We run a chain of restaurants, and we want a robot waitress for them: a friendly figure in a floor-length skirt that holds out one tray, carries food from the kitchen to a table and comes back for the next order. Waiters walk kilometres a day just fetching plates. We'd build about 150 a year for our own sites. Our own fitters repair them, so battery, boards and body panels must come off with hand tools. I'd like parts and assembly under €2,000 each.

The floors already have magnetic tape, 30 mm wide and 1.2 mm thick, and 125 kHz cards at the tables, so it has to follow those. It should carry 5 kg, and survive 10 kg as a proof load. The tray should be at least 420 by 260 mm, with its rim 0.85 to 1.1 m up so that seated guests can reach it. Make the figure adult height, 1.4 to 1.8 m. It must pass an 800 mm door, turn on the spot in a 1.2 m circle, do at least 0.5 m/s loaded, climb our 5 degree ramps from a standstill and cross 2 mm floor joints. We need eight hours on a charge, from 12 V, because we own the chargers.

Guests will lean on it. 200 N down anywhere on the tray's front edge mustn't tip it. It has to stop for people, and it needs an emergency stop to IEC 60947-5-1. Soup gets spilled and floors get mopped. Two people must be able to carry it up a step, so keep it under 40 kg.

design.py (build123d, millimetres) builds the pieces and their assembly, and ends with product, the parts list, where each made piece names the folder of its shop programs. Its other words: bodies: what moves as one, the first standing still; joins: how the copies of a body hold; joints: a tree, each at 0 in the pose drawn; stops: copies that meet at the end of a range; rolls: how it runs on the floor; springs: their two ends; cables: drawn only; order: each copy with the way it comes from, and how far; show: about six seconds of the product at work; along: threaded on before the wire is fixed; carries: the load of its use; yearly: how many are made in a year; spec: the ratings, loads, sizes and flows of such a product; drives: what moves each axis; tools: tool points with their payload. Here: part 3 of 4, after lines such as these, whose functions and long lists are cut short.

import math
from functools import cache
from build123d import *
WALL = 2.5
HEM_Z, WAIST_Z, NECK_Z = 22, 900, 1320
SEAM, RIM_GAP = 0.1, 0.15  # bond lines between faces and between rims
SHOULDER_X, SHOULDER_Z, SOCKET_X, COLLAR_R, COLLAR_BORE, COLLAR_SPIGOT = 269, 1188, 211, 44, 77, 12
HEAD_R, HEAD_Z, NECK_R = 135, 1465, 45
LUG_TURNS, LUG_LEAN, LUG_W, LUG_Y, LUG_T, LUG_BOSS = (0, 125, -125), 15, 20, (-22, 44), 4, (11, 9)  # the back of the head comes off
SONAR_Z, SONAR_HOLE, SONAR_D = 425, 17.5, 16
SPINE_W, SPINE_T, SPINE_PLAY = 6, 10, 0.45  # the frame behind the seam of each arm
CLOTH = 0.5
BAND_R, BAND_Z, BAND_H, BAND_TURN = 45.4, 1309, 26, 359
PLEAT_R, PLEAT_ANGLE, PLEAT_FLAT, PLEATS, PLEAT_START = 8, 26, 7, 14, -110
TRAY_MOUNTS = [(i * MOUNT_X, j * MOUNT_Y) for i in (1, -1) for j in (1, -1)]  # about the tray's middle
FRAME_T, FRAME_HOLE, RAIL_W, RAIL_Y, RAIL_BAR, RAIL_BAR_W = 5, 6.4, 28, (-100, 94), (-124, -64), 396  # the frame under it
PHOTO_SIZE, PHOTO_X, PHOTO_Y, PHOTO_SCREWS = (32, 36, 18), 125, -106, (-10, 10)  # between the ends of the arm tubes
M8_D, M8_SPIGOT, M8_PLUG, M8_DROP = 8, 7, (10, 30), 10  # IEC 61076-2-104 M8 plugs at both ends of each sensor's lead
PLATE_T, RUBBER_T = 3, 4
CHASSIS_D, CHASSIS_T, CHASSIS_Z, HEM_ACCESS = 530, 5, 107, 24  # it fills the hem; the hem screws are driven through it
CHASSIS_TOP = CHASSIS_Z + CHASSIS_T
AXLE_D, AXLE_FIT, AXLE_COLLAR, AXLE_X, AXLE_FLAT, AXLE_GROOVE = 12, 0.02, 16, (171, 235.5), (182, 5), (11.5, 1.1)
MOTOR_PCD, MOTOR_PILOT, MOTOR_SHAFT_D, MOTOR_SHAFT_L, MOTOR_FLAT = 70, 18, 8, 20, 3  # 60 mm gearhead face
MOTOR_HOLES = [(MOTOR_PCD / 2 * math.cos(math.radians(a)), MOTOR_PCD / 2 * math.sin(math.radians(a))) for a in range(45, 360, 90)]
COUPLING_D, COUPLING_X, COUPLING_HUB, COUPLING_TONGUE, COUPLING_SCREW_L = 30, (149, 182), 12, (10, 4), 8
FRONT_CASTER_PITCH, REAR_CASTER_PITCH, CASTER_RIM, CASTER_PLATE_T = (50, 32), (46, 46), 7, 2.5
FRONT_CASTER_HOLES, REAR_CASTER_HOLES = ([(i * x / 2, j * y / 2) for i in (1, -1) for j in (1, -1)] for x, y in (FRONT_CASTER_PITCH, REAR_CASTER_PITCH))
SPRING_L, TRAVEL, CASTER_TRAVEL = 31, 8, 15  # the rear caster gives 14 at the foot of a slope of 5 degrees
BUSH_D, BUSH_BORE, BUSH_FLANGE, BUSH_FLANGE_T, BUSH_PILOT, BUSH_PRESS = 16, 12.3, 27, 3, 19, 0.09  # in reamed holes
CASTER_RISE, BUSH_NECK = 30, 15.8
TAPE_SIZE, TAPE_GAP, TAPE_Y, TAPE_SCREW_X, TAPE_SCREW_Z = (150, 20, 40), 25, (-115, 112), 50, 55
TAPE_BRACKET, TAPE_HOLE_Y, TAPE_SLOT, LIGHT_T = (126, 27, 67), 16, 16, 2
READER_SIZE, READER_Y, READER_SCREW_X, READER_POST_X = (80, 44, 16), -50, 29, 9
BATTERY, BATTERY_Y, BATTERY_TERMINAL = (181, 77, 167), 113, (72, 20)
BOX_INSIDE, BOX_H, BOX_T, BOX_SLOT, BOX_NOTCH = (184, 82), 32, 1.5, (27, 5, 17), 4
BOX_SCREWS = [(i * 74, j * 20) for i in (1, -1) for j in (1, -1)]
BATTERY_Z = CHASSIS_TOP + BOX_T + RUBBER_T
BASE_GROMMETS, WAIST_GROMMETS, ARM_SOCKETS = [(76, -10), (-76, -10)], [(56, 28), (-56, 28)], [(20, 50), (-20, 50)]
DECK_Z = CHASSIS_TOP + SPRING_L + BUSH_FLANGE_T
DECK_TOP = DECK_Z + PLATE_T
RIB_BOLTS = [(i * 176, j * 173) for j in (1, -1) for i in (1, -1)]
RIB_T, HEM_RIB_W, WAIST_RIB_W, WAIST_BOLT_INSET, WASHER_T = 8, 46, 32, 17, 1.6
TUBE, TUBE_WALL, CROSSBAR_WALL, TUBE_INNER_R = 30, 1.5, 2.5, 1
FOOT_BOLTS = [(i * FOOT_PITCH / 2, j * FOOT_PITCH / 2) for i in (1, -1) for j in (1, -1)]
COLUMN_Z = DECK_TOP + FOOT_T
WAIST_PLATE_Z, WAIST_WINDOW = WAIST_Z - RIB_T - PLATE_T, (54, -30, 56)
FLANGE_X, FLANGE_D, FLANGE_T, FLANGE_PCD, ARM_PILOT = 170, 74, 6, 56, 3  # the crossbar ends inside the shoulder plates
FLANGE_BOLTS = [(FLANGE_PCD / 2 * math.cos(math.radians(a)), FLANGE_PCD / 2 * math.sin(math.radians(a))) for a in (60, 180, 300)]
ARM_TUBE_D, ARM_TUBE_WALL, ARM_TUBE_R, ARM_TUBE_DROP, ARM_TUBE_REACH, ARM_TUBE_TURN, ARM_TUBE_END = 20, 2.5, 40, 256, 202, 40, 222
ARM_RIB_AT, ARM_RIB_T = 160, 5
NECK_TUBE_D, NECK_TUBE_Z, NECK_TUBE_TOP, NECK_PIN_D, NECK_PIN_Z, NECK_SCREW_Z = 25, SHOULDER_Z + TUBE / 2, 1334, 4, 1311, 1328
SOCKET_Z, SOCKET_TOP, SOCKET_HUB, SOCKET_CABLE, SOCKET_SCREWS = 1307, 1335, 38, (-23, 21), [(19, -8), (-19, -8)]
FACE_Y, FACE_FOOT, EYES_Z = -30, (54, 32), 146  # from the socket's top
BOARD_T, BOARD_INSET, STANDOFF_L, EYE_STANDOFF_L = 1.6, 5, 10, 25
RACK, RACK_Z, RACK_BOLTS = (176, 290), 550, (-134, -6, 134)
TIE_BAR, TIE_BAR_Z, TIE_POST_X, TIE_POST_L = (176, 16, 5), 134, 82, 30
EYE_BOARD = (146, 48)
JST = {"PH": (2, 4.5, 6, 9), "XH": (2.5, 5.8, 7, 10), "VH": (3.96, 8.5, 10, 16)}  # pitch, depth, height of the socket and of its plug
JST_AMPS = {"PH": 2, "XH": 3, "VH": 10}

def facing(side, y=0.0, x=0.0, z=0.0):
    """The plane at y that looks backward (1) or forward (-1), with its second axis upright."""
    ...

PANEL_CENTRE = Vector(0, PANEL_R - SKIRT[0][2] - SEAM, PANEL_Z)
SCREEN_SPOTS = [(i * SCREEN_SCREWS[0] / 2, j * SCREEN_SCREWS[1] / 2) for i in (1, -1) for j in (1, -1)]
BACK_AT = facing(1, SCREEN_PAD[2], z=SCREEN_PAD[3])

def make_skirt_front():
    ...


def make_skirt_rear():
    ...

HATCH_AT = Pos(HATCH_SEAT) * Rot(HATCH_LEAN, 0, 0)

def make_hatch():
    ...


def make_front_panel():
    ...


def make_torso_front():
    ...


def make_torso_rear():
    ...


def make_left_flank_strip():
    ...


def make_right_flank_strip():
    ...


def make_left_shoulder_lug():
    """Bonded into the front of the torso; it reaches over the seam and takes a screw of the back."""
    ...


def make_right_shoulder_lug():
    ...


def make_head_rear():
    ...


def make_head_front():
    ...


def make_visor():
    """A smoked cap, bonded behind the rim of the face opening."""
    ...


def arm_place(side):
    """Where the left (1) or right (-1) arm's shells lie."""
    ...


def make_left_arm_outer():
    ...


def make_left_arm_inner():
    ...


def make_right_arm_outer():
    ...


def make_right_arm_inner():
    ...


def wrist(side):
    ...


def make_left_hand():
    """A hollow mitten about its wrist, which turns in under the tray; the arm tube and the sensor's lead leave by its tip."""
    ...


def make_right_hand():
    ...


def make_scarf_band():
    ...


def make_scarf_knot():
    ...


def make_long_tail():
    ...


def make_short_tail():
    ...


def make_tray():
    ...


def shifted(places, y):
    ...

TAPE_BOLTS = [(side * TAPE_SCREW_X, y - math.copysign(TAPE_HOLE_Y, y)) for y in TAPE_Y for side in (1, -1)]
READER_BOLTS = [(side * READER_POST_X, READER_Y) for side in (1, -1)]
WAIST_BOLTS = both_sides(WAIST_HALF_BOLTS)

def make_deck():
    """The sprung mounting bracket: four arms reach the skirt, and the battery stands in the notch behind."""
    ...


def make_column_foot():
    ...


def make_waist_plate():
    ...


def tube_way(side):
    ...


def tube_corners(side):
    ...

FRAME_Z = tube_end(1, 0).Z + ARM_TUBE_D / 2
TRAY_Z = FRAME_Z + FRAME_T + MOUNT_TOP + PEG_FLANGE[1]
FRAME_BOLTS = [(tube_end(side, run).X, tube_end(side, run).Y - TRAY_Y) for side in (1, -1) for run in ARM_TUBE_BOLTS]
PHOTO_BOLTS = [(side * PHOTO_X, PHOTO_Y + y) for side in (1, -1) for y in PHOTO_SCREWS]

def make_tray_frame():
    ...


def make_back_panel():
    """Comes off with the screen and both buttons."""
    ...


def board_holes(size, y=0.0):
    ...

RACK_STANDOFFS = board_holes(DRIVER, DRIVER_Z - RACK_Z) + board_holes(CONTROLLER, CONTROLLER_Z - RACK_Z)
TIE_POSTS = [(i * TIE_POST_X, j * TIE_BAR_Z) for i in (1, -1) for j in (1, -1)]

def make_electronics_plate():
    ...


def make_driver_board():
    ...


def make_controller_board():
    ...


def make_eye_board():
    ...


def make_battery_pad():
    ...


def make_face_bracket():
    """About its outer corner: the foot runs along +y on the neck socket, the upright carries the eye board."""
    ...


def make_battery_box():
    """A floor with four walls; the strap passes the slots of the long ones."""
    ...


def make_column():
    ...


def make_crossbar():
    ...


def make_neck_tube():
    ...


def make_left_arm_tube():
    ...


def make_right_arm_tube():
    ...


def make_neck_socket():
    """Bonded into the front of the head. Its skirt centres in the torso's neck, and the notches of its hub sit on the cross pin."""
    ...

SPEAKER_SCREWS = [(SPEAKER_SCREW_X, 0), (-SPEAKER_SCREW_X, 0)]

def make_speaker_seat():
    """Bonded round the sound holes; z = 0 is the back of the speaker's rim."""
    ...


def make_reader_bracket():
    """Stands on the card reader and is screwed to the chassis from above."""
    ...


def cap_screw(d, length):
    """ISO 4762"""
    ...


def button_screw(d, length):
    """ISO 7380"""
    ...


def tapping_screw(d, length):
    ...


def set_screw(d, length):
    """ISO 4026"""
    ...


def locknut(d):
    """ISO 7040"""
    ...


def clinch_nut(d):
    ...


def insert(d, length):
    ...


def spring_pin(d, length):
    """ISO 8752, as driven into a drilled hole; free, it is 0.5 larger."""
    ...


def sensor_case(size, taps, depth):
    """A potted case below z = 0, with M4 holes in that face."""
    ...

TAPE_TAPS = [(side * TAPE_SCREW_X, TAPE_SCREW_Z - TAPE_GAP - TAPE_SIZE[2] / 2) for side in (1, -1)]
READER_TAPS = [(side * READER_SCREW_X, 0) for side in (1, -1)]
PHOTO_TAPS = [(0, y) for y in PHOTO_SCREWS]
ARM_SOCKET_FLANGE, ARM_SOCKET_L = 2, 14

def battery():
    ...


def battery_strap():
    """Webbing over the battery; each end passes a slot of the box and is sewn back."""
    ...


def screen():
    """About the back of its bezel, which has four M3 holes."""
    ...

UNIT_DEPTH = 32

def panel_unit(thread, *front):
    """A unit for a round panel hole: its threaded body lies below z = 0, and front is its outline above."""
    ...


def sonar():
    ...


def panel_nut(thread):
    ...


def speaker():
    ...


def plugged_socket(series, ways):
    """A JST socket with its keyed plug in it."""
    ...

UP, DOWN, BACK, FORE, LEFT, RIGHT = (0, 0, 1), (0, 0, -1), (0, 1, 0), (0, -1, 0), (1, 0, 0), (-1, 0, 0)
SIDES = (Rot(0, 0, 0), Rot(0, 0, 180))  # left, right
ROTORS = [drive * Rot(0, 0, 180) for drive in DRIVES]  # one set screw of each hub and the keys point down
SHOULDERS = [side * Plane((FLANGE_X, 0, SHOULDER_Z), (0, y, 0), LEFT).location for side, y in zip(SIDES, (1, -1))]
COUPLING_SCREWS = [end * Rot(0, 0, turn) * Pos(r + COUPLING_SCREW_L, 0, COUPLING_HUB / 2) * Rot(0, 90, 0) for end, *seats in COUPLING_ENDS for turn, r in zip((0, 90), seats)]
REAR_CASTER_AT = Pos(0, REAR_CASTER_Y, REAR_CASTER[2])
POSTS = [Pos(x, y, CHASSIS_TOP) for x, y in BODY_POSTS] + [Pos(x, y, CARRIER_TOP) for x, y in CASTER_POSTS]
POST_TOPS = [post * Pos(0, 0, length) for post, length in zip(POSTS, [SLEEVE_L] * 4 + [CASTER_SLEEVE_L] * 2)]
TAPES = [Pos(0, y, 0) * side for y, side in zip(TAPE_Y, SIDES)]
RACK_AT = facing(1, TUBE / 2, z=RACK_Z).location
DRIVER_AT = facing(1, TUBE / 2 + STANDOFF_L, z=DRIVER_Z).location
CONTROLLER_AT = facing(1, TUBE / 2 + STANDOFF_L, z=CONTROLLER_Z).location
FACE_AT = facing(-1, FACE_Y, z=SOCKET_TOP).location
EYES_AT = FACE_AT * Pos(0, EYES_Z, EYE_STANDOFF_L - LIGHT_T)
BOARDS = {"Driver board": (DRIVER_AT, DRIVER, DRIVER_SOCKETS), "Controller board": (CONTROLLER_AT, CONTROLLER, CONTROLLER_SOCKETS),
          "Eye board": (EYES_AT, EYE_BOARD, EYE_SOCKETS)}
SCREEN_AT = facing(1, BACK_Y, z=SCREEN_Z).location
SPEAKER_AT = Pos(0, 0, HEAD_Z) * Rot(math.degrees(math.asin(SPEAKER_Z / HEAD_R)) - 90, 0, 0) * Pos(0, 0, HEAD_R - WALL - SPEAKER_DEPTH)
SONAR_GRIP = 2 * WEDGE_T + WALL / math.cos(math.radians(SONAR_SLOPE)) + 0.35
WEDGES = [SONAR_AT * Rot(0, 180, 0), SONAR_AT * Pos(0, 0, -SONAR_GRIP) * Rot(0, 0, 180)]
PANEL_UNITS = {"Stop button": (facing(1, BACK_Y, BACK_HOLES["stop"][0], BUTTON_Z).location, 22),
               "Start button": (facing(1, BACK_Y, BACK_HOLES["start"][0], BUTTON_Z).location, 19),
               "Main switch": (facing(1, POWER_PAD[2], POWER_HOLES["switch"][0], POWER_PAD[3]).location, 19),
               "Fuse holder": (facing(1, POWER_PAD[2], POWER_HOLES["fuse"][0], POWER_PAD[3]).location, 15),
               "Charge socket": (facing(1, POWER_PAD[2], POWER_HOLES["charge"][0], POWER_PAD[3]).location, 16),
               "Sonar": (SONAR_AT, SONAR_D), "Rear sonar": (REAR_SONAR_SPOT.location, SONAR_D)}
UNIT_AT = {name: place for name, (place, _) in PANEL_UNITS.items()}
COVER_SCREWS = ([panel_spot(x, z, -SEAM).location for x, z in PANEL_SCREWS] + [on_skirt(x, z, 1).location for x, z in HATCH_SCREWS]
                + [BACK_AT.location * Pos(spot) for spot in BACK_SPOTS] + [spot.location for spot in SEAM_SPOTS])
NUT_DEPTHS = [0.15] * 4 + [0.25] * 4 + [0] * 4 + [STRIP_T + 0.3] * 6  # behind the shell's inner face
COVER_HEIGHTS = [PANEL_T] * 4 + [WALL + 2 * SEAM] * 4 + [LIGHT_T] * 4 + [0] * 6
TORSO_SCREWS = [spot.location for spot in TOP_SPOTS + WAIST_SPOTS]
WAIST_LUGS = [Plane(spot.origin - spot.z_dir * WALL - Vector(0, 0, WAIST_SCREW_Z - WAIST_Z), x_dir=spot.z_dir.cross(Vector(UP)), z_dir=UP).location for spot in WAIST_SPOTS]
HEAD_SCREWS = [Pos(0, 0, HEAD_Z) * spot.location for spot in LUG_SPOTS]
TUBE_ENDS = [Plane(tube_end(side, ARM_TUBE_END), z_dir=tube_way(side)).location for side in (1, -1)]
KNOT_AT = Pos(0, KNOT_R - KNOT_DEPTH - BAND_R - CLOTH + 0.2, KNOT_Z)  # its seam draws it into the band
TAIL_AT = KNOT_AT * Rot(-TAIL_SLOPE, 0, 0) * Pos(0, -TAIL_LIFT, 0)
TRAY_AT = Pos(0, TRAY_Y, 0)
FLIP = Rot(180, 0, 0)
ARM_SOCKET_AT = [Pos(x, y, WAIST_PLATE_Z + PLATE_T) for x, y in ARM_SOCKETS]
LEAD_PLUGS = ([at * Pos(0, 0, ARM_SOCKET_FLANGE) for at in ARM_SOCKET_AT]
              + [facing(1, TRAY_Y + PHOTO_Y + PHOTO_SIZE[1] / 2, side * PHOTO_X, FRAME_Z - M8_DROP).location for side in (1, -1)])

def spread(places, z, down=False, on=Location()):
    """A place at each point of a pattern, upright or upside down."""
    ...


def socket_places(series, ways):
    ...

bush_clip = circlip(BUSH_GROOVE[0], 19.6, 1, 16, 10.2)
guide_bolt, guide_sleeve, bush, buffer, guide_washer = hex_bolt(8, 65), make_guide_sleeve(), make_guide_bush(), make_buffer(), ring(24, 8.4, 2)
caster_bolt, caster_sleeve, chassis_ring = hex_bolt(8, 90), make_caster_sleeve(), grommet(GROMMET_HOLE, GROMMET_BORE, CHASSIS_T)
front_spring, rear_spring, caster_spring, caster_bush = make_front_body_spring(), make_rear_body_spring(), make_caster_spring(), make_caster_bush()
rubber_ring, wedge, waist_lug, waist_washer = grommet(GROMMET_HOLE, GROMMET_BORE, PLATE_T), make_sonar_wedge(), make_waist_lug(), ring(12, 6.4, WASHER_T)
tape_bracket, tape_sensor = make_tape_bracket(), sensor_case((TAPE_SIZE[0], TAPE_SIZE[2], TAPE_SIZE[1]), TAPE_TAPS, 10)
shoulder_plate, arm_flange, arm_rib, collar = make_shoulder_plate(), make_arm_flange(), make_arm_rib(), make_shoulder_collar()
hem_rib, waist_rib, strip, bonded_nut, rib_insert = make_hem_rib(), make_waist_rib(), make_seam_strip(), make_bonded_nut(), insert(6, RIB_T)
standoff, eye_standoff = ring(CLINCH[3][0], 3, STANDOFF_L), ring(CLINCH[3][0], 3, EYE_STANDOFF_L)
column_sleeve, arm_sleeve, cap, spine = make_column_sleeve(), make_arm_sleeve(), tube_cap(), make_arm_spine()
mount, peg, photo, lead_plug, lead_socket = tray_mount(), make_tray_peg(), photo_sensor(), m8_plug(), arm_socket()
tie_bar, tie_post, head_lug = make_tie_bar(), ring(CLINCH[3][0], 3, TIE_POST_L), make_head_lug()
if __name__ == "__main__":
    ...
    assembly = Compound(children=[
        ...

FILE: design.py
        *[at * clinch_nut(6) for at in spread(REAR_CASTER_HOLES, PLATE_T, on=REAR_CASTER_AT)],  # Carrier nut
        *[at * cap_screw(6, 12) for at in spread(REAR_CASTER_HOLES, -CASTER_PLATE_T, True, REAR_CASTER_AT)],  # Rear caster screw
        *[post * Pos(0, 0, -CHASSIS_T) * FLIP * guide_bolt for post in POSTS[:4]],  # Guide bolt
        *[post * Pos(0, 0, -PLATE_T) * FLIP * caster_bolt for post in POSTS[4:]],  # Caster bolt
        *[post * guide_sleeve for post in POSTS[:4]],  # Guide sleeve
        *[post * caster_sleeve for post in POSTS[4:]],  # Caster sleeve
        *[post * buffer for post in POSTS],  # Lower buffer
        *[post * front_spring for post in POSTS[:2]],  # Front body spring
        *[post * rear_spring for post in POSTS[2:4]],  # Rear body spring
        *[post * caster_spring for post in POSTS[4:]],  # Caster spring
        *[post * Pos(0, 0, SPRING_L + BUSH_FLANGE_T) * bush for post in POSTS[:4]],  # Guide bush
        *[post * Pos(0, 0, SPRING_L + BUSH_FLANGE_T) * caster_bush for post in POSTS[4:]],  # Caster bush
        *[post * Pos(0, 0, SPRING_L + BUSH_FLANGE_T + t) * bush_clip for post, t in zip(POSTS, [PLATE_T] * 4 + [CHASSIS_T] * 2)],  # Bush circlip
        *[top * Pos(0, 0, -RUBBER_T) * buffer for top in POST_TOPS],  # Upper buffer
        *[top * guide_washer for top in POST_TOPS],  # Guide washer
        *[top * Pos(0, 0, 2) * locknut(8) for top in POST_TOPS],  # Guide locknut
        *[at * Pos(0, 0, CHASSIS_Z) * tape_bracket for at in TAPES],  # Tape bracket
        *[at * clinch_nut(5) for at in spread(TAPE_BOLTS, CHASSIS_Z - LIGHT_T, True)],  # Tape bracket nut
        *[at * button_screw(5, 10) for at in spread(TAPE_BOLTS, CHASSIS_TOP)],  # Tape bracket screw
        *[at * facing(1, z=TAPE_GAP + TAPE_SIZE[2] / 2).location * tape_sensor for at in TAPES],  # Tape sensor
        *[at * facing(1, LIGHT_T, x, TAPE_SCREW_Z).location * button_screw(4, 10) for at in TAPES for x, _ in TAPE_TAPS],  # Tape sensor screw
        Pos(0, READER_Y, TAPE_GAP + READER_SIZE[2]) * sensor_case(READER_SIZE, READER_TAPS, 8),  # Card reader
        Pos(0, READER_Y, TAPE_GAP + READER_SIZE[2]) * make_reader_bracket(),  # Reader bracket
        *[at * button_screw(4, 10) for at in spread(shifted(READER_TAPS, READER_Y), TAPE_GAP + READER_SIZE[2] + 4)],  # Reader screw
        *[at * tapping_screw(4.2, 16) for at in spread(READER_BOLTS, CHASSIS_TOP)],  # Reader bracket screw
        Pos(0, BATTERY_Y, CHASSIS_TOP) * make_battery_box(),  # Battery box
        *[at * clinch_nut(5) for at in spread(shifted(BOX_SCREWS, BATTERY_Y), CHASSIS_Z, True)],  # Box nut
        *[at * button_screw(5, 10) for at in spread(shifted(BOX_SCREWS, BATTERY_Y), CHASSIS_TOP + BOX_T)],  # Box screw
        Pos(0, BATTERY_Y, CHASSIS_TOP + BOX_T) * make_battery_pad(),  # Battery pad
        Pos(0, BATTERY_Y, BATTERY_Z) * battery(),  # Battery
        Pos(0, BATTERY_Y, CHASSIS_TOP) * battery_strap(),  # Battery strap
        *[at * chassis_ring for at in spread(BASE_GROMMETS, CHASSIS_Z)],  # Chassis grommet
        *[at * rubber_ring for at in spread(BASE_GROMMETS, DECK_Z) + spread(WAIST_GROMMETS, WAIST_PLATE_Z)],  # Grommet
        Pos(0, 0, DECK_Z) * make_deck(),  # Deck
        Pos(0, 0, DECK_TOP) * make_column_foot(),  # Column foot
        *[at * cap_screw(8, 20) for at in spread(FOOT_BOLTS, COLUMN_Z)],  # Foot screw
        *[at * locknut(8) for at in spread(FOOT_BOLTS, DECK_Z, True)],  # Foot locknut
        Pos(0, 0, COLUMN_Z) * make_column(),  # Column
        *[at * column_sleeve for at in spread([(0, z) for z in RACK_BOLTS], -TUBE, on=RACK_AT)],  # Column sleeve
        Pos(0, 0, WAIST_PLATE_Z) * make_waist_plate(),  # Waist plate
        *[at * clinch_nut(6) for at in spread(WAIST_BOLTS, WAIST_PLATE_Z, True)],  # Waist nut
        *[at * lead_socket for at in ARM_SOCKET_AT],  # Arm socket
        *[at * Pos(0, 0, -PLATE_T) * FLIP * panel_nut(M8_D) for at in ARM_SOCKET_AT],  # Arm socket nut
        *[at * lead_plug for at in LEAD_PLUGS],  # Lead plug
        Pos(0, 0, SHOULDER_Z) * make_crossbar(),  # Crossbar
        *[at * shoulder_plate for at in SHOULDERS],  # Shoulder plate
        Pos(0, 0, NECK_TUBE_Z) * make_neck_tube(),  # Neck tube
        Pos(-20, 0, NECK_PIN_Z) * Rot(0, 90, 0) * spring_pin(NECK_PIN_D, 40),  # Neck pin
        RACK_AT * make_electronics_plate(),  # Electronics plate
        *[at * cap_screw(5, 40) for at in spread([(0, z) for z in RACK_BOLTS], LIGHT_T, on=RACK_AT)],  # Plate screw
        *[at * locknut(5) for at in spread([(0, z) for z in RACK_BOLTS], -TUBE, True, RACK_AT)],  # Plate locknut
        *[at * standoff for at in spread(RACK_STANDOFFS, 0, on=RACK_AT)],  # Standoff
        *[at * tie_post for at in spread(TIE_POSTS, 0, on=RACK_AT)],  # Tie post

        *[at * tie_bar for at in spread([(0, TIE_BAR_Z), (0, -TIE_BAR_Z)], TIE_POST_L, on=RACK_AT)],  # Tie bar
        *[at * button_screw(3, 10) for at in spread(TIE_POSTS, TIE_POST_L + TIE_BAR[2], on=RACK_AT)],  # Tie bar screw
        DRIVER_AT * make_driver_board(),  # Driver board
        CONTROLLER_AT * make_controller_board(),  # Controller board
        EYES_AT * make_eye_board(),  # Eye board
        *[at * button_screw(3, 6) for place, size, _ in BOARDS.values() for at in spread(board_holes(size), BOARD_T, on=place)],  # Board screw
        *[at * plugged_socket("VH", 2) for at in socket_places("VH", 2)],  # Plug VH2
        *[at * plugged_socket("VH", 4) for at in socket_places("VH", 4)],  # Plug VH4
        *[at * plugged_socket("XH", 2) for at in socket_places("XH", 2)],  # Plug XH2
        *[at * plugged_socket("XH", 3) for at in socket_places("XH", 3)],  # Plug XH3
        *[at * plugged_socket("XH", 4) for at in socket_places("XH", 4)],  # Plug XH4
        *[at * plugged_socket("XH", 5) for at in socket_places("XH", 5)],  # Plug XH5
        *[at * plugged_socket("XH", 14) for at in socket_places("XH", 14)],  # Plug XH14
        *[at * plugged_socket("PH", 2) for at in socket_places("PH", 2)],  # Plug PH2
        *[at * plugged_socket("PH", 4) for at in socket_places("PH", 4)],  # Plug PH4
        *[at * plugged_socket("PH", 5) for at in socket_places("PH", 5)],  # Plug PH5
        Pos() * make_skirt_front(),  # Skirt front
        Pos() * make_skirt_rear(),  # Skirt rear
        *[side * Rot(0, 0, -90) * strip for side in SIDES],  # Seam strip
        *[side * Pos(0, 0, DECK_TOP) * hem_rib for side in SIDES],  # Hem rib
        *[at * rib_insert for at in spread(RIB_BOLTS, DECK_TOP, True)],  # Hem insert
        *[at * cap_screw(6, 12) for at in spread(RIB_BOLTS, DECK_Z, True)],  # Hem screw
        *[side * Pos(0, 0, z) * waist_rib for side, z in ((SIDES[0], WAIST_Z - RIB_T), (SIDES[1], WAIST_Z - RIB_T), (SIDES[1], WAIST_Z))],  # Waist rib
        *[at * waist_lug for at in WAIST_LUGS],  # Waist lug
        *[at * waist_washer for at in spread(WAIST_BOLTS, WAIST_Z + RIB_T)],  # Waist washer
        *[at * cap_screw(6, 25) for at in spread(WAIST_BOLTS, WAIST_Z + RIB_T + WASHER_T)],  # Waist screw
        Pos(PANEL_CENTRE) * make_front_panel(),  # Front panel
        HATCH_AT * make_hatch(),  # Hatch
        *[at * Pos(0, 0, -WALL - depth) * FLIP * bonded_nut for at, depth in zip(COVER_SCREWS, NUT_DEPTHS)],  # Bonded nut
        *[at * Pos(0, 0, SEAM + t) * button_screw(4, 12) for at, t in zip(COVER_SCREWS, COVER_HEIGHTS)],  # Cover screw
        UNIT_AT["Sonar"] * sonar(),  # Sonar
        *[at * wedge for at in WEDGES],  # Sonar wedge
        UNIT_AT["Rear sonar"] * sonar(),  # Rear sonar
        UNIT_AT["Main switch"] * panel_unit(19, (11, 0), (11, 1), (9.5, 2.5), (7.5, 2.5), (7.5, 5), (0, 5)),  # Main switch
        UNIT_AT["Fuse holder"] * panel_unit(15, (9.5, 0), (9.5, 3), (7.5, 3), (7, 12), (0, 12)),  # Fuse holder
        UNIT_AT["Charge socket"] * panel_unit(16, (9.5, 0), (9.5, 2), (8, 2), (8, 8), (6.3, 8), (6.3, -1), (0, -1)),  # Charge socket
        UNIT_AT["Start button"] * panel_unit(19, (11, 0), (11, 1), (9.5, 2), (7.5, 2), (7.5, 1.4), (6.5, 1.4), (6.5, 2.4), (0, 2.4)),  # Start button
        UNIT_AT["Stop button"] * panel_unit(22, (14, 0), (14, 5), (9, 5), (9, 11), (16, 11), (16, 17), (11, 20), (0, 21)),  # Stop button
        UNIT_AT["Sonar"] * Pos(0, 0, -SONAR_GRIP) * FLIP * panel_nut(SONAR_D),  # Sonar nut
        UNIT_AT["Rear sonar"] * Pos(0, 0, -WALL - 0.2) * FLIP * panel_nut(SONAR_D),  # Rear sonar nut
        UNIT_AT["Main switch"] * Pos(0, 0, -WALL) * FLIP * panel_nut(19),  # Main switch nut
        UNIT_AT["Fuse holder"] * Pos(0, 0, -WALL) * FLIP * panel_nut(15),  # Fuse holder nut
        UNIT_AT["Charge socket"] * Pos(0, 0, -WALL) * FLIP * panel_nut(16),  # Charge socket nut
        UNIT_AT["Start button"] * Pos(0, 0, -LIGHT_T) * FLIP * panel_nut(19),  # Start button nut
        UNIT_AT["Stop button"] * Pos(0, 0, -LIGHT_T) * FLIP * panel_nut(22),  # Stop button nut
        Pos() * make_torso_front(),  # Torso front
        Pos() * make_torso_rear(),  # Torso rear
        Pos() * make_left_flank_strip(),  # Left flank strip
        Pos() * make_right_flank_strip(),  # Right flank strip
        Pos() * make_left_shoulder_lug(),  # Left shoulder lug
        Pos() * make_right_shoulder_lug(),  # Right shoulder lug
        *[at * Pos(0, 0, -WALL - 0.3) * insert(4, 8) for at in TORSO_SCREWS],  # Torso insert
        *[at * Pos(0, 0, SEAM) * button_screw(4, 10) for at in TORSO_SCREWS],  # Torso screw
        BACK_AT.location * Pos(0, 0, SEAM) * make_back_panel(),  # Back panel
        SCREEN_AT * screen(),  # Screen
        *[at * button_screw(3, 8) for at in spread(SCREEN_SPOTS, -LIGHT_T, True, SCREEN_AT)],  # Screen screw
        Pos(tube_corners(1)[0]) * make_left_arm_tube(),  # Left arm tube
        Pos(tube_corners(-1)[0]) * make_right_arm_tube(),  # Right arm tube
        *[at * arm_sleeve for at in spread(FRAME_BOLTS, FRAME_Z - ARM_TUBE_D, on=TRAY_AT)],  # Arm sleeve
        *[at * cap for at in TUBE_ENDS],  # Tube cap
        *[at * Pos(0, 0, FLANGE_T) * arm_flange for at in SHOULDERS],  # Arm flange
        *[at * cap_screw(6, 12) for shoulder in SHOULDERS for at in spread(FLANGE_BOLTS, 0, True, shoulder)],  # Shoulder screw
        *[arm_place(side) * Pos(0, 0, -ARM_RIB_AT - ARM_RIB_T) * arm_rib for side in (1, -1)],  # Arm rib
        *[arm_place(side) * Plane.XZ.offset(-SPINE_T / 2).location * spine for side in (1, -1)],  # Arm spine
        arm_place(1) * make_left_arm_outer(),  # Left arm outer
        arm_place(1) * make_left_arm_inner(),  # Left arm inner
        arm_place(-1) * make_right_arm_outer(),  # Right arm outer
        arm_place(-1) * make_right_arm_inner(),  # Right arm inner
        *[side * Pos(SHOULDER_X, 0, SHOULDER_Z) * collar for side in SIDES],  # Shoulder collar
        Pos(wrist(1)) * make_left_hand(),  # Left hand
        Pos(wrist(-1)) * make_right_hand(),  # Right hand
        TRAY_AT * Pos(0, 0, FRAME_Z) * make_tray_frame(),  # Tray frame
        *[at * button_screw(5, 16) for at in spread(FRAME_BOLTS, FRAME_Z + FRAME_T, on=TRAY_AT)],  # Frame screw
        *[at * photo for at in spread([(PHOTO_X, PHOTO_Y), (-PHOTO_X, PHOTO_Y)], FRAME_Z, on=TRAY_AT)],  # Photo sensor
        *[at * button_screw(4, 12) for at in spread(PHOTO_BOLTS, FRAME_Z + FRAME_T, on=TRAY_AT)],  # Photo sensor screw
        *[at * mount for at in spread(TRAY_MOUNTS, FRAME_Z, on=TRAY_AT)],  # Tray mount
        TRAY_AT * Pos(0, 0, TRAY_Z) * make_tray(),  # Tray
        *[at * peg for at in spread(TRAY_MOUNTS, TRAY_Z, on=TRAY_AT)],  # Tray peg
        Pos(0, 0, HEAD_Z) * make_head_front(),  # Head front
        Pos(0, 0, HEAD_Z) * make_head_rear(),  # Head rear
        Pos(0, 0, HEAD_Z) * make_visor(),  # Visor
        *[Pos(0, 0, HEAD_Z) * Rot(0, turn, 0) * head_lug for turn in LUG_TURNS],  # Head lug
        *[at * Pos(0, 0, -WALL - 2 * SEAM) * insert(4, 8) for at in HEAD_SCREWS],  # Head insert
        *[at * Pos(0, 0, SEAM) * button_screw(4, 10) for at in HEAD_SCREWS],  # Head screw
        Pos(0, 0, SOCKET_Z) * make_neck_socket(),  # Neck socket
        facing(1, 23, z=NECK_SCREW_Z).location * insert(5, 8),  # Neck insert
        facing(1, NECK_TUBE_D / 2 + 12, z=NECK_SCREW_Z).location * set_screw(5, 12),  # Neck screw
        Pos(0, FACE_Y, SOCKET_TOP) * make_face_bracket(),  # Face bracket
        *[at * tapping_screw(3.5, 13) for at in spread(SOCKET_SCREWS, SOCKET_TOP + LIGHT_T)],  # Face bracket screw
        *[at * eye_standoff for at in spread(board_holes(EYE_BOARD, EYES_Z), -LIGHT_T, on=FACE_AT)],  # Eye standoff
        SPEAKER_AT * make_speaker_seat(),  # Speaker seat
        SPEAKER_AT * speaker(),  # Speaker
        *[at * tapping_screw(2.9, 9.5) for at in spread(SPEAKER_SCREWS, 0, True, SPEAKER_AT)],  # Speaker screw
        Pos(0, 0, BAND_Z) * Rot(0, 0, -90 + (360 - BAND_TURN) / 2) * make_scarf_band(),  # Scarf band
        KNOT_AT * make_scarf_knot(),  # Scarf knot
        TAIL_AT * make_short_tail(),  # Short tail
        TAIL_AT * Pos(0, -CLOTH / math.cos(math.radians(PLEAT_ANGLE)), 0) * make_long_tail(),  # Long tail
    ])


# ---- Pieces
WHITE, RED, BLUE, POWDER, ZINC = "#f1f1ea paint", "#c4121f paint", "#4666b4 plastic", "#2c2e31 paint", "zinc steel"
STEEL, SHEET_ALU, BAR_ALU, FREE_STEEL = "mild steel S235", "aluminium 5052-H32", "aluminium 6061-T6", "free-cutting steel 11SMnPb30"
MADE = [
    ("ABS", WHITE, ["Skirt front", "Skirt rear", "Hatch", "Front panel", "Torso rear", "Head front", "Head rear",
                    "Left arm outer", "Left arm inner", "Right arm outer", "Right arm inner"]),
    ("ABS", RED, ["Torso front"]),
    ("ABS", "#d9d6c8 plastic", ["Seam strip", "Hem rib", "Waist rib", "Arm rib", "Arm spine", "Tie bar"]),
    ("acrylic", "#1c1214 plastic", ["Visor"]),
    ("PA12", WHITE, ["Shoulder collar", "Left hand", "Right hand"]),
    ("PA12", "grey plastic", ["Neck socket", "Head lug", "Speaker seat", "Reader bracket", "Waist lug",
                              "Left shoulder lug", "Right shoulder lug", "Left flank strip", "Right flank strip"]),
    ("PA12", "black plastic", ["Sonar wedge"]),
    ("fabric", BLUE, ["Scarf band", "Scarf knot", "Long tail", "Short tail"]),
    ("stainless steel 304", "stainless steel", ["Tray", "Tray peg"]),
    (STEEL, POWDER, ["Column foot", "Column", "Waist plate", "Crossbar", "Shoulder plate", "Neck tube", "Left arm tube", "Right arm tube", "Arm flange",
                     "Column sleeve", "Arm sleeve"]),
    (STEEL, ZINC, ["Chassis", "Deck", "Caster carrier", "Motor bracket", "Battery box"]),
    (FREE_STEEL, ZINC, ["Guide sleeve", "Caster sleeve", "Caster spacer"]),
    (FREE_STEEL, "blackened steel", ["Bearing spacer"]),
    ("steel C45", "blackened steel", ["Axle"]),
    (BAR_ALU, "aluminium", ["Bearing block", "Wheel hub", "Bonded nut"]),
    (BAR_ALU, POWDER, ["Tray frame"]),
    (SHEET_ALU, WHITE, ["Back panel"]),
    (SHEET_ALU, "aluminium", ["Tape bracket", "Electronics plate", "Face bracket"]),
    ("acetal (POM)", "white plastic", ["Guide bush", "Caster bush"]),
    ("TPU", "#c8641e plastic", ["Tyre"]),
    ("rubber NR", "black rubber", ["Lower buffer", "Upper buffer", "Battery pad"]),
    ("spring steel", "steel", ["Front body spring", "Rear body spring", "Caster spring"]),
    ("FR4", "green plastic", list(BOARDS)),
]
# The screws of drives, casters, shoulders and tray frame take medium threadlocker; machine screws in or near plastic have a nylon patch instead.
STANDARD = {
    "CLINCH M6": ["Chassis nut", "Carrier nut", "Waist nut"], "CLINCH M5": ["Tape bracket nut", "Box nut"], "TAPPING 2.9x9.5": ["Speaker screw"],
    "ISO4762 M5x12": ["Motor screw", "Wheel screw"], "ISO4762 M5x40": ["Plate screw"], "ISO4762 M6x12": ["Rear caster screw", "Shoulder screw", "Hem screw"],
    "ISO4762 M6x14": ["Bracket screw", "Block screw"], "ISO4762 M6x25": ["Waist screw"], "ISO4762 M6x50": ["Front caster screw"], "ISO7089 M6": ["Waist washer"],
    "ISO4762 M8x20": ["Foot screw"], "ISO4017 M8x65": ["Guide bolt"], "ISO4017 M8x90": ["Caster bolt"], "ISO4026 M5x8": ["Coupling screw"], "ISO4026 M5x12": ["Neck screw"],
    "ISO7380 M3x6": ["Board screw"], "ISO7380 M3x8": ["Screen screw"], "ISO7380 M3x10": ["Tie bar screw"],
    "ISO7380 M4x10": ["Tape sensor screw", "Reader screw", "Head screw", "Torso screw"], "ISO7380 M4x12": ["Cover screw", "Photo sensor screw"],
    "ISO7380 M5x10": ["Tape bracket screw", "Box screw"], "ISO7380 M5x16": ["Frame screw"],
    "TAPPING 3.5x13": ["Face bracket screw"], "TAPPING 4.2x16": ["Reader bracket screw"], "INSERT M4x8": ["Head insert", "Torso insert"],
    "ISO7040 M5": ["Plate locknut"], "ISO7040 M8": ["Guide locknut", "Foot locknut"], "INSERT M5x8": ["Neck insert"], "INSERT M6x8": ["Hem insert"],
    "STANDOFF M3x10": ["Standoff"], "STANDOFF M3x25": ["Eye standoff"], "STANDOFF M3x30": ["Tie post"], "BEARING 6001": ["Bearing inner ring", "Bearing outer ring"],
}


def unit(name, material, finish, grams, **more):
    return {"bought": name, "material": material, "finish": finish, "grams": grams, **more}


def tapped(d, pitch, places, depth):
    return [{"male": False, "d": d, "pitch": pitch, "from": [x, y, 0], "to": [x, y, -depth]} for x, y in places]


def panel_pair(piece, name, material, finish, grams):
    """A unit for a panel hole, and the nut that is sold with it."""
    d = PANEL_UNITS[piece][1]
    return {piece: unit(name, material, finish, grams, threads=[{"male": True, "d": d, "pitch": 1, "from": [0, 0, 0], "to": [0, 0, -16]}]),
            f"{piece} nut": unit(f"panel nut M{d}x1", "brass", "nickel", 3, threads=tapped(d, 1, [(0, 0)], -3))}


def m8_thread(start, end, male=True):
    return {"male": male, "d": M8_D, "pitch": 1, "from": start, "to": end}


def hub_taps(bore):
    return [{"male": False, "d": 5, "pitch": 0.8, "from": [u * COUPLING_D / 2, v * COUPLING_D / 2, COUPLING_HUB / 2], "to": [u * bore / 2, v * bore / 2, COUPLING_HUB / 2]}
            for u, v in ((1, 0), (0, 1))]


GEARMOTOR = "DC gear motor 12 V 30 W, 60 mm frame, coaxial gearhead 30:1, 100 rpm, with spring-applied brake 12 V 2 W 0.06 N m and two-channel Hall encoder"
COUPLING = "Oldham coupling 30 x 33, bores 8 and 12, 7 N m, for 2 mm of offset and 3 degrees"
CASTER = "swivel castor 50 mm, trail 12, plate 64 x 46, ball race, polyurethane wheel, 50 kg"
SMALL_CASTER = "swivel castor 50 mm, plate 60 x 60, ball race, polyurethane wheel, 40 kg"
SONAR = "ultrasonic distance sensor 5 V 0.1 W, wide beam, range 0.05 to 2 m, M16"
UNITS = {
    "Gearmotor": unit(GEARMOTOR, "steel", "steel", 1050, threads=tapped(5, 0.8, MOTOR_HOLES, 12)),
    "Gearmotor shaft": unit(GEARMOTOR, "steel", "steel", 15),
    "Coupling motor hub": unit(COUPLING, "aluminium", "aluminium", 23, threads=hub_taps(MOTOR_SHAFT_D)),
    "Coupling disc": unit(COUPLING, "acetal (POM)", "black plastic", 5),
    "Coupling axle hub": unit(COUPLING, "aluminium", "aluminium", 21, threads=hub_taps(AXLE_D)),
    "Caster plate": unit(CASTER, "steel", ZINC, 85), "Caster fork": unit(CASTER, "steel", ZINC, 95), "Caster wheel": unit(CASTER, "TPU", "grey plastic", 40),
    "Rear caster plate": unit(SMALL_CASTER, "steel", ZINC, 95), "Rear caster fork": unit(SMALL_CASTER, "steel", ZINC, 95),
    "Rear caster wheel": unit(SMALL_CASTER, "TPU", "grey plastic", 40),
    "Key": unit("parallel key DIN 6885 A 4 x 4 x 12", "steel", "steel", 1.4),
    "Neck pin": unit("slotted spring pin ISO 8752 4 x 40", "spring steel", "blackened steel", 2.4),
    "Axle circlip": unit("circlip DIN 471 12 x 1", "spring steel", "blackened steel", 0.6, flexible=True),
    "Bore circlip": unit("circlip DIN 472 28 x 1.2", "spring steel", "blackened steel", 1.9, flexible=True),
    "Bush circlip": unit("circlip DIN 471 16 x 1", "spring steel", "blackened steel", 0.8, flexible=True),
    "Wheel washer": unit("large washer 5.5 x 20 x 1.5", "steel", ZINC, 3.4), "Guide washer": unit("large washer ISO 7093 M8", "steel", ZINC, 6.2),
    "Tray mount": unit("anti-vibration grommet, hole 13, panel 5, for a peg of 8", "rubber", "black rubber", 2),
    "Grommet": unit("rubber grommet, hole 28, bore 22, panel 3", "rubber", "black rubber", 2.5),
    "Chassis grommet": unit("rubber grommet, hole 28, bore 22, panel 5", "rubber", "black rubber", 3),
    "Lead plug": unit("M8 cable plug, 3 poles, keyed, 3 A", "TPU", "black plastic", 5, threads=[m8_thread([0, 0, 0], [0, 0, M8_SPIGOT], male=False)]),
    "Arm socket": unit("M8 panel socket, 3 poles, keyed, 3 A", "brass", "nickel", 6,
                       threads=[m8_thread([0, 0, 0], [0, 0, -ARM_SOCKET_L]), m8_thread([0, 0, ARM_SOCKET_FLANGE], [0, 0, ARM_SOCKET_FLANGE + M8_SPIGOT])]),
    "Arm socket nut": unit("panel nut M8x1", "brass", "nickel", 1.5, threads=tapped(M8_D, 1, [(0, 0)], -3)),
    "Tube cap": unit("rubber end plug for tube 20 x 2.5", "rubber", "black rubber", 2),
    "Battery": unit("LiFePO4 battery pack 12 V 20 Ah with protection board (BMS) and thermistor", "ABS", "#27508c plastic", 2500),
    "Battery strap": unit("webbing strap 25 mm with cam buckle", "fabric", "black plastic", 35),
    "Tape sensor": unit("magnetic guide tape sensor 12 V 0.4 W, analogue output", "aluminium", "black plastic", 150, threads=tapped(4, 0.7, TAPE_TAPS, 10)),
    "Card reader": unit("RFID floor card reader 125 kHz, 12 V 0.6 W, serial", "ABS", "dark grey plastic", 70, threads=tapped(4, 0.7, READER_TAPS, 8)),
    "Photo sensor": unit("photoelectric obstacle sensor 12 V 0.3 W, range 1 m, NPN, with M8 socket", "ABS", "black plastic", 30,
                         threads=[*tapped(4, 0.7, PHOTO_TAPS, 8), m8_thread(*([0, PHOTO_SIZE[1] / 2 + out, -M8_DROP] for out in (0, M8_SPIGOT)))]),
    "Screen": unit("touch screen 5 inch, 12 V 2.5 W, serial", "ABS", "black plastic", 260, threads=tapped(3, 0.5, SCREEN_SPOTS, -6.5)),
    "Speaker": unit("speaker 50 mm, 8 ohm 2 W", "steel", "black plastic", 60),
    **panel_pair("Sonar", SONAR, "ABS", "black plastic", 20), **panel_pair("Rear sonar", SONAR, "ABS", "black plastic", 20),
    **panel_pair("Main switch", "latching main switch 19 mm, 20 A 24 V", "stainless steel 304", "stainless steel", 25),
    **panel_pair("Fuse holder", "panel fuse holder with slow 10 A fuse 6.3 x 32", "bakelite", "black plastic", 12),
    **panel_pair("Charge socket", "charge socket GX16, 2 poles, recessed female contacts, 10 A", "zinc", "nickel", 15),
    **panel_pair("Start button", "push button 19 mm, normally open, with blue 12 V lamp ring", "stainless steel 304", "stainless steel", 20),
    **panel_pair("Stop button", "emergency stop button 22 mm, latching, two normally closed contacts, 5 A", "PC", "red plastic", 40),
    **{f"Plug {series}{ways}": unit(f"JST {series} connector, {ways} ways: keyed socket with its plug, {JST_AMPS[series]} A", "PA6", "#efeadb plastic", 0.4 * ways)
       for _, _, sockets in BOARDS.values() for _, series, ways, _, _ in sockets.values()},
}
PIECES = {name: {"folder": "buffer" if name.endswith("buffer") else name.lower().replace(" ", "_"), "material": material, "finish": finish}
          for material, finish, names in MADE for name in names}
PIECES |= {name: {"bought": size} for size, names in STANDARD.items() for name in names} | UNITS
for name in ("Cover screw", "Head screw", "Torso screw", "Frame screw"):
    PIECES[name]["finish"] = "stainless steel"


def each(name, count=1, first=1):
    return [f"{name}-{k}" for k in range(first, first + count)]


def ones(*names, k=1):
    return [f"{name}-{k}" for name in names]


def plugs_by_board():
    """The copies of the plugged sockets on each board."""
    seen, found = [], {}
    for board, (_, _, sockets) in BOARDS.items():
        for _, series, ways, _, _ in sockets.values():
            seen.append(f"Plug {series}{ways}")
            found.setdefault(board, []).append(f"{seen[-1]}-{seen.count(seen[-1])}")
    return found


PLUGS = plugs_by_board()


# ---- Bodies and joins
def coupling(k):
    return ones("Coupling motor hub", "Coupling disc", "Coupling axle hub", k=k)


def wheel_body(k):
    return (ones("Gearmotor shaft", "Axle", "Axle circlip", "Key", "Wheel hub", "Tyre", "Wheel washer", "Wheel screw", k=k)
            + coupling(k) + each("Coupling screw", 4, 4 * k - 3) + each("Bearing inner ring", 2, 2 * k - 1))


BODY_SPRINGS = each("Front body spring", 2) + each("Rear body spring", 2)
POST_PIECES = ("Lower buffer", "Upper buffer", "Guide washer", "Guide locknut")
LININGS = ones("Left flank strip", "Right flank strip", "Left shoulder lug", "Right shoulder lug")
SPRUNG = {"Guide bush": 4, "Bush circlip": 4, "Hem insert": 4, "Foot screw": 4, "Foot locknut": 4, "Shoulder plate": 2, "Plate screw": 3, "Plate locknut": 3, "Standoff": 8,
          "Board screw": 12, "Seam strip": 2, "Hem rib": 2, "Hem screw": 4, "Waist rib": 3, "Waist nut": 6, "Waist washer": 6, "Waist screw": 6, "Waist lug": 3,
          "Torso insert": 5, "Torso screw": 5, "Bonded nut": 18, "Cover screw": 18, "Screen screw": 4, "Arm flange": 2, "Shoulder screw": 6, "Arm rib": 2, "Arm spine": 2,
          "Shoulder collar": 2, "Frame screw": 4, "Photo sensor": 2, "Photo sensor screw": 4, "Tray mount": 4, "Tray peg": 4, "Sonar wedge": 2,
          "Face bracket screw": 2, "Eye standoff": 4, "Speaker screw": 2, "Column sleeve": 3, "Arm sleeve": 4, "Tube cap": 2, "Arm socket": 2, "Arm socket nut": 2,
          "Lead plug": 4, "Tie post": 4, "Tie bar": 2, "Tie bar screw": 4, "Head lug": 3, "Head insert": 3, "Head screw": 3}
BODIES = {
    "chassis": ["Chassis-1"],
    "left wheel": wheel_body(1), "right wheel": wheel_body(2),
    "left fork": ["Caster fork-1"], "left roller": ["Caster wheel-1"], "right fork": ["Caster fork-2"], "right roller": ["Caster wheel-2"],
    "rear fork": ["Rear caster fork-1"], "rear roller": ["Rear caster wheel-1"],
    "rear carrier": ["Caster carrier-1", "Rear caster plate-1", *each("Carrier nut", 4), *each("Rear caster screw", 4), *each("Caster bolt", 2), *each("Caster sleeve", 2),
                     *(c for name in POST_PIECES for c in each(name, 2, 5))],
    "body": [*ones("Deck", "Column foot", "Column", "Waist plate", "Crossbar", "Neck tube", "Neck pin", "Electronics plate", *BOARDS, "Skirt front", "Skirt rear",
                   "Front panel", "Hatch", *PANEL_UNITS, *(f"{name} nut" for name in PANEL_UNITS), "Torso front", "Torso rear", "Back panel", "Screen",
                   "Left arm tube", "Right arm tube", "Left arm outer", "Left arm inner", "Right arm outer", "Right arm inner", "Left hand", "Right hand",
                   "Tray frame", "Tray", "Head front", "Head rear", "Visor", "Neck socket", "Neck insert", "Neck screw", "Face bracket", "Speaker seat", "Speaker",
                   "Scarf band", "Scarf knot", "Long tail", "Short tail"), *LININGS,
             *(c for name, count in SPRUNG.items() for c in each(name, count)), *each("Grommet", 4), *(c for plugs in PLUGS.values() for c in plugs)],
}


def join(kind, host, *copies):
    return [[copy, host, kind] for copy in copies]


JOINS = [
    *join("press", "Chassis-1", *each("Chassis nut", 16), *each("Box nut", 4), *each("Caster bush", 2)), *join("press", "Waist plate-1", *each("Waist nut", 6)),
    *join("press", "Caster carrier-1", *each("Carrier nut", 4)), *join("press", "Deck-1", *each("Guide bush", 4)),
    *join("press", "Electronics plate-1", *each("Standoff", 8), *each("Tie post", 4)), *join("press", "Face bracket-1", *each("Eye standoff", 4)),
    *join("press", "Neck tube-1", "Neck pin-1"), *join("press", "Neck socket-1", "Neck insert-1"),
    *([f"Head insert-{k}", f"Head lug-{k}", "press"] for k in range(1, 4)),
    *([copy, lug, "press"] for copy, lug in zip(each("Torso insert", 5), LININGS[2:] + each("Waist lug", 3))),
    *([f"Tray peg-{k}", f"Tray mount-{k}", "press"] for k in range(1, 5)),
    *join("snap", "Chassis-1", *each("Chassis grommet", 2)), *join("snap", "Deck-1", *each("Grommet", 2)), *join("snap", "Waist plate-1", *each("Grommet", 2, 3)),
    *join("snap", "Tray frame-1", *each("Tray mount", 4)), *join("glue", "Battery box-1", "Battery pad-1"),
    *join("tie", "Battery box-1", "Battery strap-1"),  # sewn through the box's slots, and drawn tight by its cam buckle
    *([buffer, post, "press"] for buffer, post in zip(each("Lower buffer", 6), each("Guide sleeve", 4) + each("Caster sleeve", 2))),
    *([clip, bush, "snap"] for clip, bush in zip(each("Bush circlip", 6), each("Guide bush", 4) + each("Caster bush", 2))),
    # MIG fillet welds; those of the sleeves fill their chamfers and are dressed flush
    *join("weld", "Column-1", *ones("Column foot", "Waist plate", "Crossbar"), *each("Column sleeve", 3)),
    *join("weld", "Crossbar-1", "Neck tube-1", *each("Shoulder plate", 2)),
    # TIG fillet welds round the pegs' flanges, over a copper backing; the tray is polished afterwards
    *join("weld", "Tray-1", *each("Tray peg", 4)),
    # Methacrylate adhesive
    *join("glue", "Skirt front-1", "Hem rib-2", "Waist rib-2", *each("Seam strip", 2), *each("Bonded nut", 4)),
    *join("glue", "Skirt rear-1", "Hem rib-1", "Waist rib-1", *each("Bonded nut", 4, 5)),
    *join("glue", "Torso front-1", "Waist rib-3", *LININGS), *join("glue", "Torso rear-1", *each("Bonded nut", 4, 9)),
    *join("glue", "Head front-1", "Visor-1", "Neck socket-1", *each("Head lug", 3)), *join("glue", "Head rear-1", "Speaker seat-1"),
    *join("tie", "Torso front-1", "Scarf band-1"), *join("sew", "Scarf knot-1", "Scarf band-1", "Short tail-1"), *join("sew", "Short tail-1", "Long tail-1"),
    # Only the socket is soldered: the plug that is drawn with it pulls out
    *(pair for board, plugs in PLUGS.items() for pair in join("solder", f"{board}-1", *plugs)),
]
for k, hand in ((1, "Left"), (2, "Right")):
    JOINS += [*join("press", f"Axle-{k}", *each("Bearing inner ring", 2, 2 * k - 1)), *join("snap", f"Axle-{k}", f"Axle circlip-{k}"),
              *join("snap", f"Bearing block-{k}", f"Bore circlip-{k}"), *join("overmould", f"Wheel hub-{k}", f"Tyre-{k}"),
              *join("press", f"Tape bracket-{k}", *each("Tape bracket nut", 2, 2 * k - 1)), *join("glue", f"Seam strip-{k}", *each("Bonded nut", 3, 10 + 3 * k)),
              *join("press", f"Hem rib-{k}", *each("Hem insert", 2, 2 * k - 1)),
              *join("weld", f"{hand} arm tube-1", f"Arm flange-{k}", *each("Arm sleeve", 2, 2 * k - 1)), *join("press", f"{hand} arm tube-1", f"Tube cap-{k}"),
              *join("glue", f"{hand} arm tube-1", f"Arm rib-{k}"),
              *join("glue", f"{hand} arm inner-1", f"{hand} arm outer-1", f"Arm rib-{k}", f"Arm spine-{k}", f"{hand} hand-1", f"Shoulder collar-{k}"),
              *join("glue", f"{hand} arm outer-1", f"Arm rib-{k}", f"Arm spine-{k}", f"{hand} hand-1")]


# ---- Order of assembly
def put(copies, way=None, travel=40):
    copies = [copies] if isinstance(copies, str) else copies
    return {"put": copies, "from": list(way), "travel": travel} if way else {"put": copies}


def group(name, *steps):
    return {"group": name, "steps": list(steps)}


def axis_of(place):
    return [round(v, 4) for v in Plane(place).z_dir]


def drive_steps(k):
    out, inward = (LEFT, RIGHT) if k == 1 else (RIGHT, LEFT)
    screws = [put(f"Coupling screw-{4 * k - 3 + n}", axis_of(ROTORS[k - 1] * at), 15) for n, at in enumerate(COUPLING_SCREWS)]
    bearings = [ones("Bearing inner ring", "Bearing outer ring", k=n) for n in (2 * k, 2 * k - 1)]
    return [group(f"axle {k}", put(f"Axle-{k}"), put(bearings[0], inward, 50), put(f"Bearing spacer-{k}", inward), put(bearings[1], inward),
                  put(f"Axle circlip-{k}", inward, 20), put(f"Key-{k}", DOWN, 10)),
            group(f"block {k}", put(f"Bearing block-{k}"), put(f"@axle {k}", out, 50), put(f"Bore circlip-{k}", out, 30), put(coupling(k), inward, 20), *screws[2:]),
            group(f"wheel {k}", put(f"Wheel hub-{k}"), put(f"Tyre-{k}", out)),  # the tyre is moulded in place
            group(f"drive {k}", put(f"Motor bracket-{k}"), put(ones("Gearmotor", "Gearmotor shaft", k=k), inward, 30), put(each("Motor screw", 4, 4 * k - 3), out, 60),
                  put(f"@block {k}", out, 55), put(each("Block screw", 2, 2 * k - 1), UP, 20), *screws[:2],
                  put(f"@wheel {k}", out), put(f"Wheel washer-{k}", out, 10), put(f"Wheel screw-{k}", out, 20)),
            put(f"@drive {k}", DOWN, 30), put(each("Bracket screw", 4, 4 * k - 3), DOWN, 20)]


def tape_steps(k):
    inward, outward_ = (BACK, FORE) if k == 1 else (FORE, BACK)
    return [group(f"tape sensor {k}", put(f"Tape bracket-{k}"), put(each("Tape bracket nut", 2, 2 * k - 1), DOWN, 10), put(f"Tape sensor-{k}", outward_, 10),
                  put(each("Tape sensor screw", 2, 2 * k - 1), inward, 15)),
            put(f"@tape sensor {k}", DOWN, 110), put(each("Tape bracket screw", 2, 2 * k - 1), UP, 15)]


def board_group(board):
    return group(board, put(f"{board}-1"), put(PLUGS[board], axis_of(BOARDS[board][0]), 10))


def unit_steps(*names):
    return [step for name in names for way in [axis_of(UNIT_AT[name])] for step in (put(f"{name}-1", way, 40), put(f"{name} nut-1", [-v for v in way], 40))]


def bonded_nut_steps(first, count=4):
    return [put(f"Bonded nut-{k}", [-v for v in axis_of(COVER_SCREWS[k - 1])], 10) for k in range(first, first + count)]


def cover_screw_steps(first, count=4):
    return [put(f"Cover screw-{k}", axis_of(COVER_SCREWS[k - 1]), 15) for k in range(first, first + count)]


def waist_screw_steps(first):
    """From above, while the back of the torso is off."""
    return [{"put": [f"{name}-{k}"], "path": [[0, 0, 60], [-math.copysign(30, WAIST_BOLTS[k - 1][0]), 0, 0], [0, 220, 0]]}
            for k in range(first, first + 3) for name in ("Waist washer", "Waist screw")]


def lug_group(lug, k):
    return group(f"torso lug {k}", put(lug), put(f"Torso insert-{k}", axis_of(TORSO_SCREWS[k - 1]), 12))


def arm_steps(k, hand, side):
    pull = Plane(arm_place(side)).y_dir * side
    out, inward = (side, 0, 0), (-side, 0, 0)
    return [group(f"arm {k}", put(f"{hand} arm tube-1"), put(f"Arm flange-{k}", inward, 15), put(each("Arm sleeve", 2, 2 * k - 1), UP, 25),
                  put(f"Arm rib-{k}", FORE, 55), put(f"{hand} hand-1", tube_way(side), 280), put(f"Tube cap-{k}", tube_way(side), 15),
                  {"put": [f"{hand} arm inner-1"], "path": [list(pull * -8), [-side * 110, 0, 0.8]]}, put(f"Shoulder collar-{k}", inward, 75),
                  put(f"Arm spine-{k}", pull, 55), put(f"{hand} arm outer-1", pull, 55)),
            put(f"@arm {k}", out, 20), put(each("Shoulder screw", 3, 3 * k - 2), inward, 20)]


def post_tops(count, first):
    return [put(each(name, count, first), UP, 30) for name in ("Upper buffer", "Guide washer", "Guide locknut")]


def post_feet(kind, count, first, springs, travel):
    return [put(each(f"{kind} bolt", count), DOWN, travel), put(each(f"{kind} sleeve", count), UP, travel), put(each("Lower buffer", count, first), UP, travel),
            put(springs, UP, travel)]


ORDER = [
    put("Chassis-1"), put(each("Chassis nut", 16), UP, 10), put(each("Box nut", 4), DOWN, 10), put(each("Chassis grommet", 2), UP, 10),
    put(each("Caster bush", 2), DOWN, 10 + CASTER_RISE), put(each("Bush circlip", 2, 5), UP, 10 + CASTER_RISE),
    *drive_steps(1), *drive_steps(2),
    put(each("Caster spacer", 8), DOWN, 10), *(put(ones("Caster plate", "Caster fork", "Caster wheel", k=k), DOWN, 10) for k in (1, 2)),
    put(each("Front caster screw", 8), DOWN, 40),
    group("rear caster", put("Caster carrier-1"), put(each("Carrier nut", 4), UP, 10), *post_feet("Caster", 2, 5, each("Caster spring", 2), 65 + CASTER_RISE),
          put(ones("Rear caster plate", "Rear caster fork", "Rear caster wheel"), DOWN, 10), put(each("Rear caster screw", 4), DOWN, 20)),
    put("@rear caster", DOWN, 50 + CASTER_RISE), *post_tops(2, 5), *tape_steps(1), *tape_steps(2),
    group("reader", put("Card reader-1"), put("Reader bracket-1", UP, 10), put(each("Reader screw", 2), UP, 15)),
    put("@reader", DOWN, 110), put(each("Reader bracket screw", 2), UP, 20),
    put("Battery box-1", UP), put(each("Box screw", 4), UP), put("Battery pad-1", UP), *post_feet("Guide", 4, 1, BODY_SPRINGS, 65),
    group("weldment", put("Column-1"), put("Column foot-1", DOWN, 10), put("Waist plate-1", UP, 300), put("Crossbar-1", UP, 10),
          put("Shoulder plate-1", LEFT, 10), put("Shoulder plate-2", RIGHT, 10), put("Neck tube-1", UP, 10), put(each("Column sleeve", 3), BACK)),
    group("frame", put("Deck-1"), put(each("Guide bush", 4), DOWN, 10), put(each("Bush circlip", 4), UP, 10), put(each("Grommet", 2), UP, 10),
          put("@weldment", UP, 10), put(each("Foot screw", 4), UP, 25), put(each("Foot locknut", 4), DOWN, 20), put(each("Grommet", 2, 3), UP, 10), put("Neck pin-1", LEFT),
          put(each("Waist nut", 6), DOWN, 10), put(each("Arm socket", 2), UP, 20), put(each("Arm socket nut", 2), DOWN, 20)),
    put("@frame", UP, 55), *post_tops(4, 1),
    board_group("Driver board"), board_group("Controller board"),

    group("electronics", put("Electronics plate-1"), put(each("Standoff", 8) + each("Tie post", 4), FORE, 35), put("@Driver board", BACK, 10), put("@Controller board", BACK, 10),
          put(each("Board screw", 8), BACK, 10)),
    put("@electronics", BACK), put(each("Plate screw", 3), BACK, 60), put(each("Plate locknut", 3), FORE, 15),
    put(each("Tie bar", 2), BACK, 10), put(each("Tie bar screw", 4), BACK, 15),
    group("skirt front", put("Skirt front-1"), put("Hem rib-2", BACK, 290), put(each("Hem insert", 2, 3), DOWN, 12),
          put("Waist rib-2", BACK, 120), put(each("Seam strip", 2), BACK, 30),
          *bonded_nut_steps(1), *bonded_nut_steps(13, 6), put("Sonar wedge-1", FORE, 10), put("Sonar-1", FORE), put("Sonar wedge-2", BACK), put("Sonar nut-1", BACK)),
    put("@skirt front", FORE, 290), put(each("Hem screw", 2, 3), DOWN, 130),
    group("skirt rear", put("Skirt rear-1"), put("Hem rib-1", FORE, 290), put(each("Hem insert", 2), DOWN, 12),
          put("Waist rib-1", FORE, 120), *bonded_nut_steps(5),
          *unit_steps("Main switch", "Fuse holder", "Charge socket", "Rear sonar")),
    put("@skirt rear", BACK, 290), put(each("Hem screw", 2), DOWN, 130), *cover_screw_steps(13, 6),
    *(step for k in (3, 4, 5) for step in (lug_group(f"Waist lug-{k - 2}", k), put(f"@torso lug {k}", UP, 25))), *waist_screw_steps(1),
    *arm_steps(1, "Left", 1), *arm_steps(2, "Right", -1), put(each("Lead plug", 2), UP, 20),
    lug_group(LININGS[2], 1), lug_group(LININGS[3], 2),
    group("torso front", put("Waist rib-3"), put("Torso front-1", FORE, 120), put(LININGS[:2], BACK), put("@torso lug 1", BACK, 60), put("@torso lug 2", BACK, 60)),
    put("@torso front", FORE, 80), *waist_screw_steps(4),
    group("torso rear", put("Torso rear-1"), *bonded_nut_steps(9)),
    put("@torso rear", BACK, 120), *(put(f"Torso screw-{k}", axis_of(at), 15) for k, at in enumerate(TORSO_SCREWS, 1)),
    group("back panel", put("Back panel-1"), put("Screen-1", BACK), put(each("Screen screw", 4), FORE, 15), *unit_steps("Start button", "Stop button")),
    put("@back panel", BACK), *cover_screw_steps(9),
    group("tray frame", put("Tray frame-1"), put(each("Tray mount", 4), UP, 15), put(each("Photo sensor", 2), DOWN, 10), put(each("Photo sensor screw", 4), UP, 15)),
    put("@tray frame", UP), put(each("Frame screw", 4), UP, 20), put(each("Lead plug", 2, 3), BACK, 15),
    group("tray", put("Tray-1"), put(each("Tray peg", 4), DOWN, 20)), put("@tray", UP, 20),
    board_group("Eye board"),
    group("face", put("Face bracket-1"), put(each("Eye standoff", 4), BACK, 30), put("@Eye board", FORE, 10), put(each("Board screw", 4, 9), FORE, 10)),
    group("head front", put("Head front-1"), put("Visor-1", BACK, 140)),
    *(group(f"lug {k}", put(f"Head lug-{k}"), put(f"Head insert-{k}", axis_of(at), 12)) for k, at in enumerate(HEAD_SCREWS, 1)),
    group("head rear", put("Head rear-1"), *(put(copies, axis_of(SPEAKER_AT * FLIP), 140) for copies in ("Speaker seat-1", "Speaker-1", each("Speaker screw", 2)))),
    group("head", put("Neck socket-1"), put("Neck insert-1", BACK, 30), put("@face", UP, 10), put(each("Face bracket screw", 2), UP, 20),
          put("@head front", FORE, 140), *(put(f"@lug {k}", BACK, 60) for k in range(1, 4)), put("@head rear", BACK, 140),
          *(put(f"Head screw-{k}", axis_of(at), 15) for k, at in enumerate(HEAD_SCREWS, 1))),
    put("@head", UP), put("Neck screw-1", BACK),
    {"put": ["Battery-1"], "path": [[0, 0, 190], [0, 220, 0]]}, {"put": ["Battery strap-1"], "in_place": "threaded"},
    put("Hatch-1", BACK), *cover_screw_steps(5), put("Front panel-1", FORE), *cover_screw_steps(1),
    {"put": ["Scarf band-1"], "in_place": "tied"},
    group("scarf ends", put("Short tail-1"), put("Long tail-1", FORE, 15), put("Scarf knot-1", UP, 30)), put("@scarf ends", FORE),
]


# ---- Cables
def plug(board, name, across=0.0):
    """The mouth of a plug, and the first corner of its lead."""
    place, _, sockets = BOARDS[board]
    _, series, _, x, y = sockets[name]
    return [tuple((place * Pos(x + across, y, BOARD_T + JST[series][3] + rise)).position) for rise in (0, 17)]


def terminal(name, x=0.0, y=0.0):
    """The last corner of a lead, and its end behind a panel unit."""
    place = SCREEN_AT if name == "Screen" else UNIT_AT[name]
    return [tuple((place * Pos(x, y, -UNIT_DEPTH - clear)).position) for clear in (28, 0)]


def lead(d, colour, *corners, on_chassis=0):
    """A cable through corners, each bent at 3.2 d or at a radius of its own; the last on_chassis of them stand still."""
    points, through = [Vector(*c[:3]) for c in corners], []
    ways = [(b - a).normalized() for a, b in zip(points, points[1:])]
    for k, point in enumerate(points):
        body = "chassis" if k >= len(points) - on_chassis else "body"
        if k in (0, len(ways)):
            spots = [(point, ways[min(k, len(ways) - 1)])]
        else:
            run = (corners[k][3] if len(corners[k]) > 3 else 3.2 * d) * math.tan(math.radians(ways[k - 1].get_angle(ways[k])) / 2)
            spots = [(point - ways[k - 1] * run, ways[k - 1]), (point + ways[k] * run, ways[k])]
        through += [[body, [round(v, 2) for v in spot], [round(v, 4) for v in way]] for spot, way in spots]
    return {"d": d, "finish": f"{colour} rubber", "through": through}


def down_lead(d, colour, start, grommet_at, lane, *rest):
    """From a board, in a slack bow across the springs, and through the grommets of deck and chassis."""
    side = math.copysign(1, grommet_at[0])
    x, y = grommet_at[0] + side * 4.5 * lane[0], grommet_at[1] + 4.5 * lane[1]
    return lead(d, colour, *start, (x, start[1][1], 390, 60), (x + side * 36, y + 10, 300, 60), (x, y, 210, 60), (x, y, rest[0]), *rest[1:], on_chassis=len(rest))
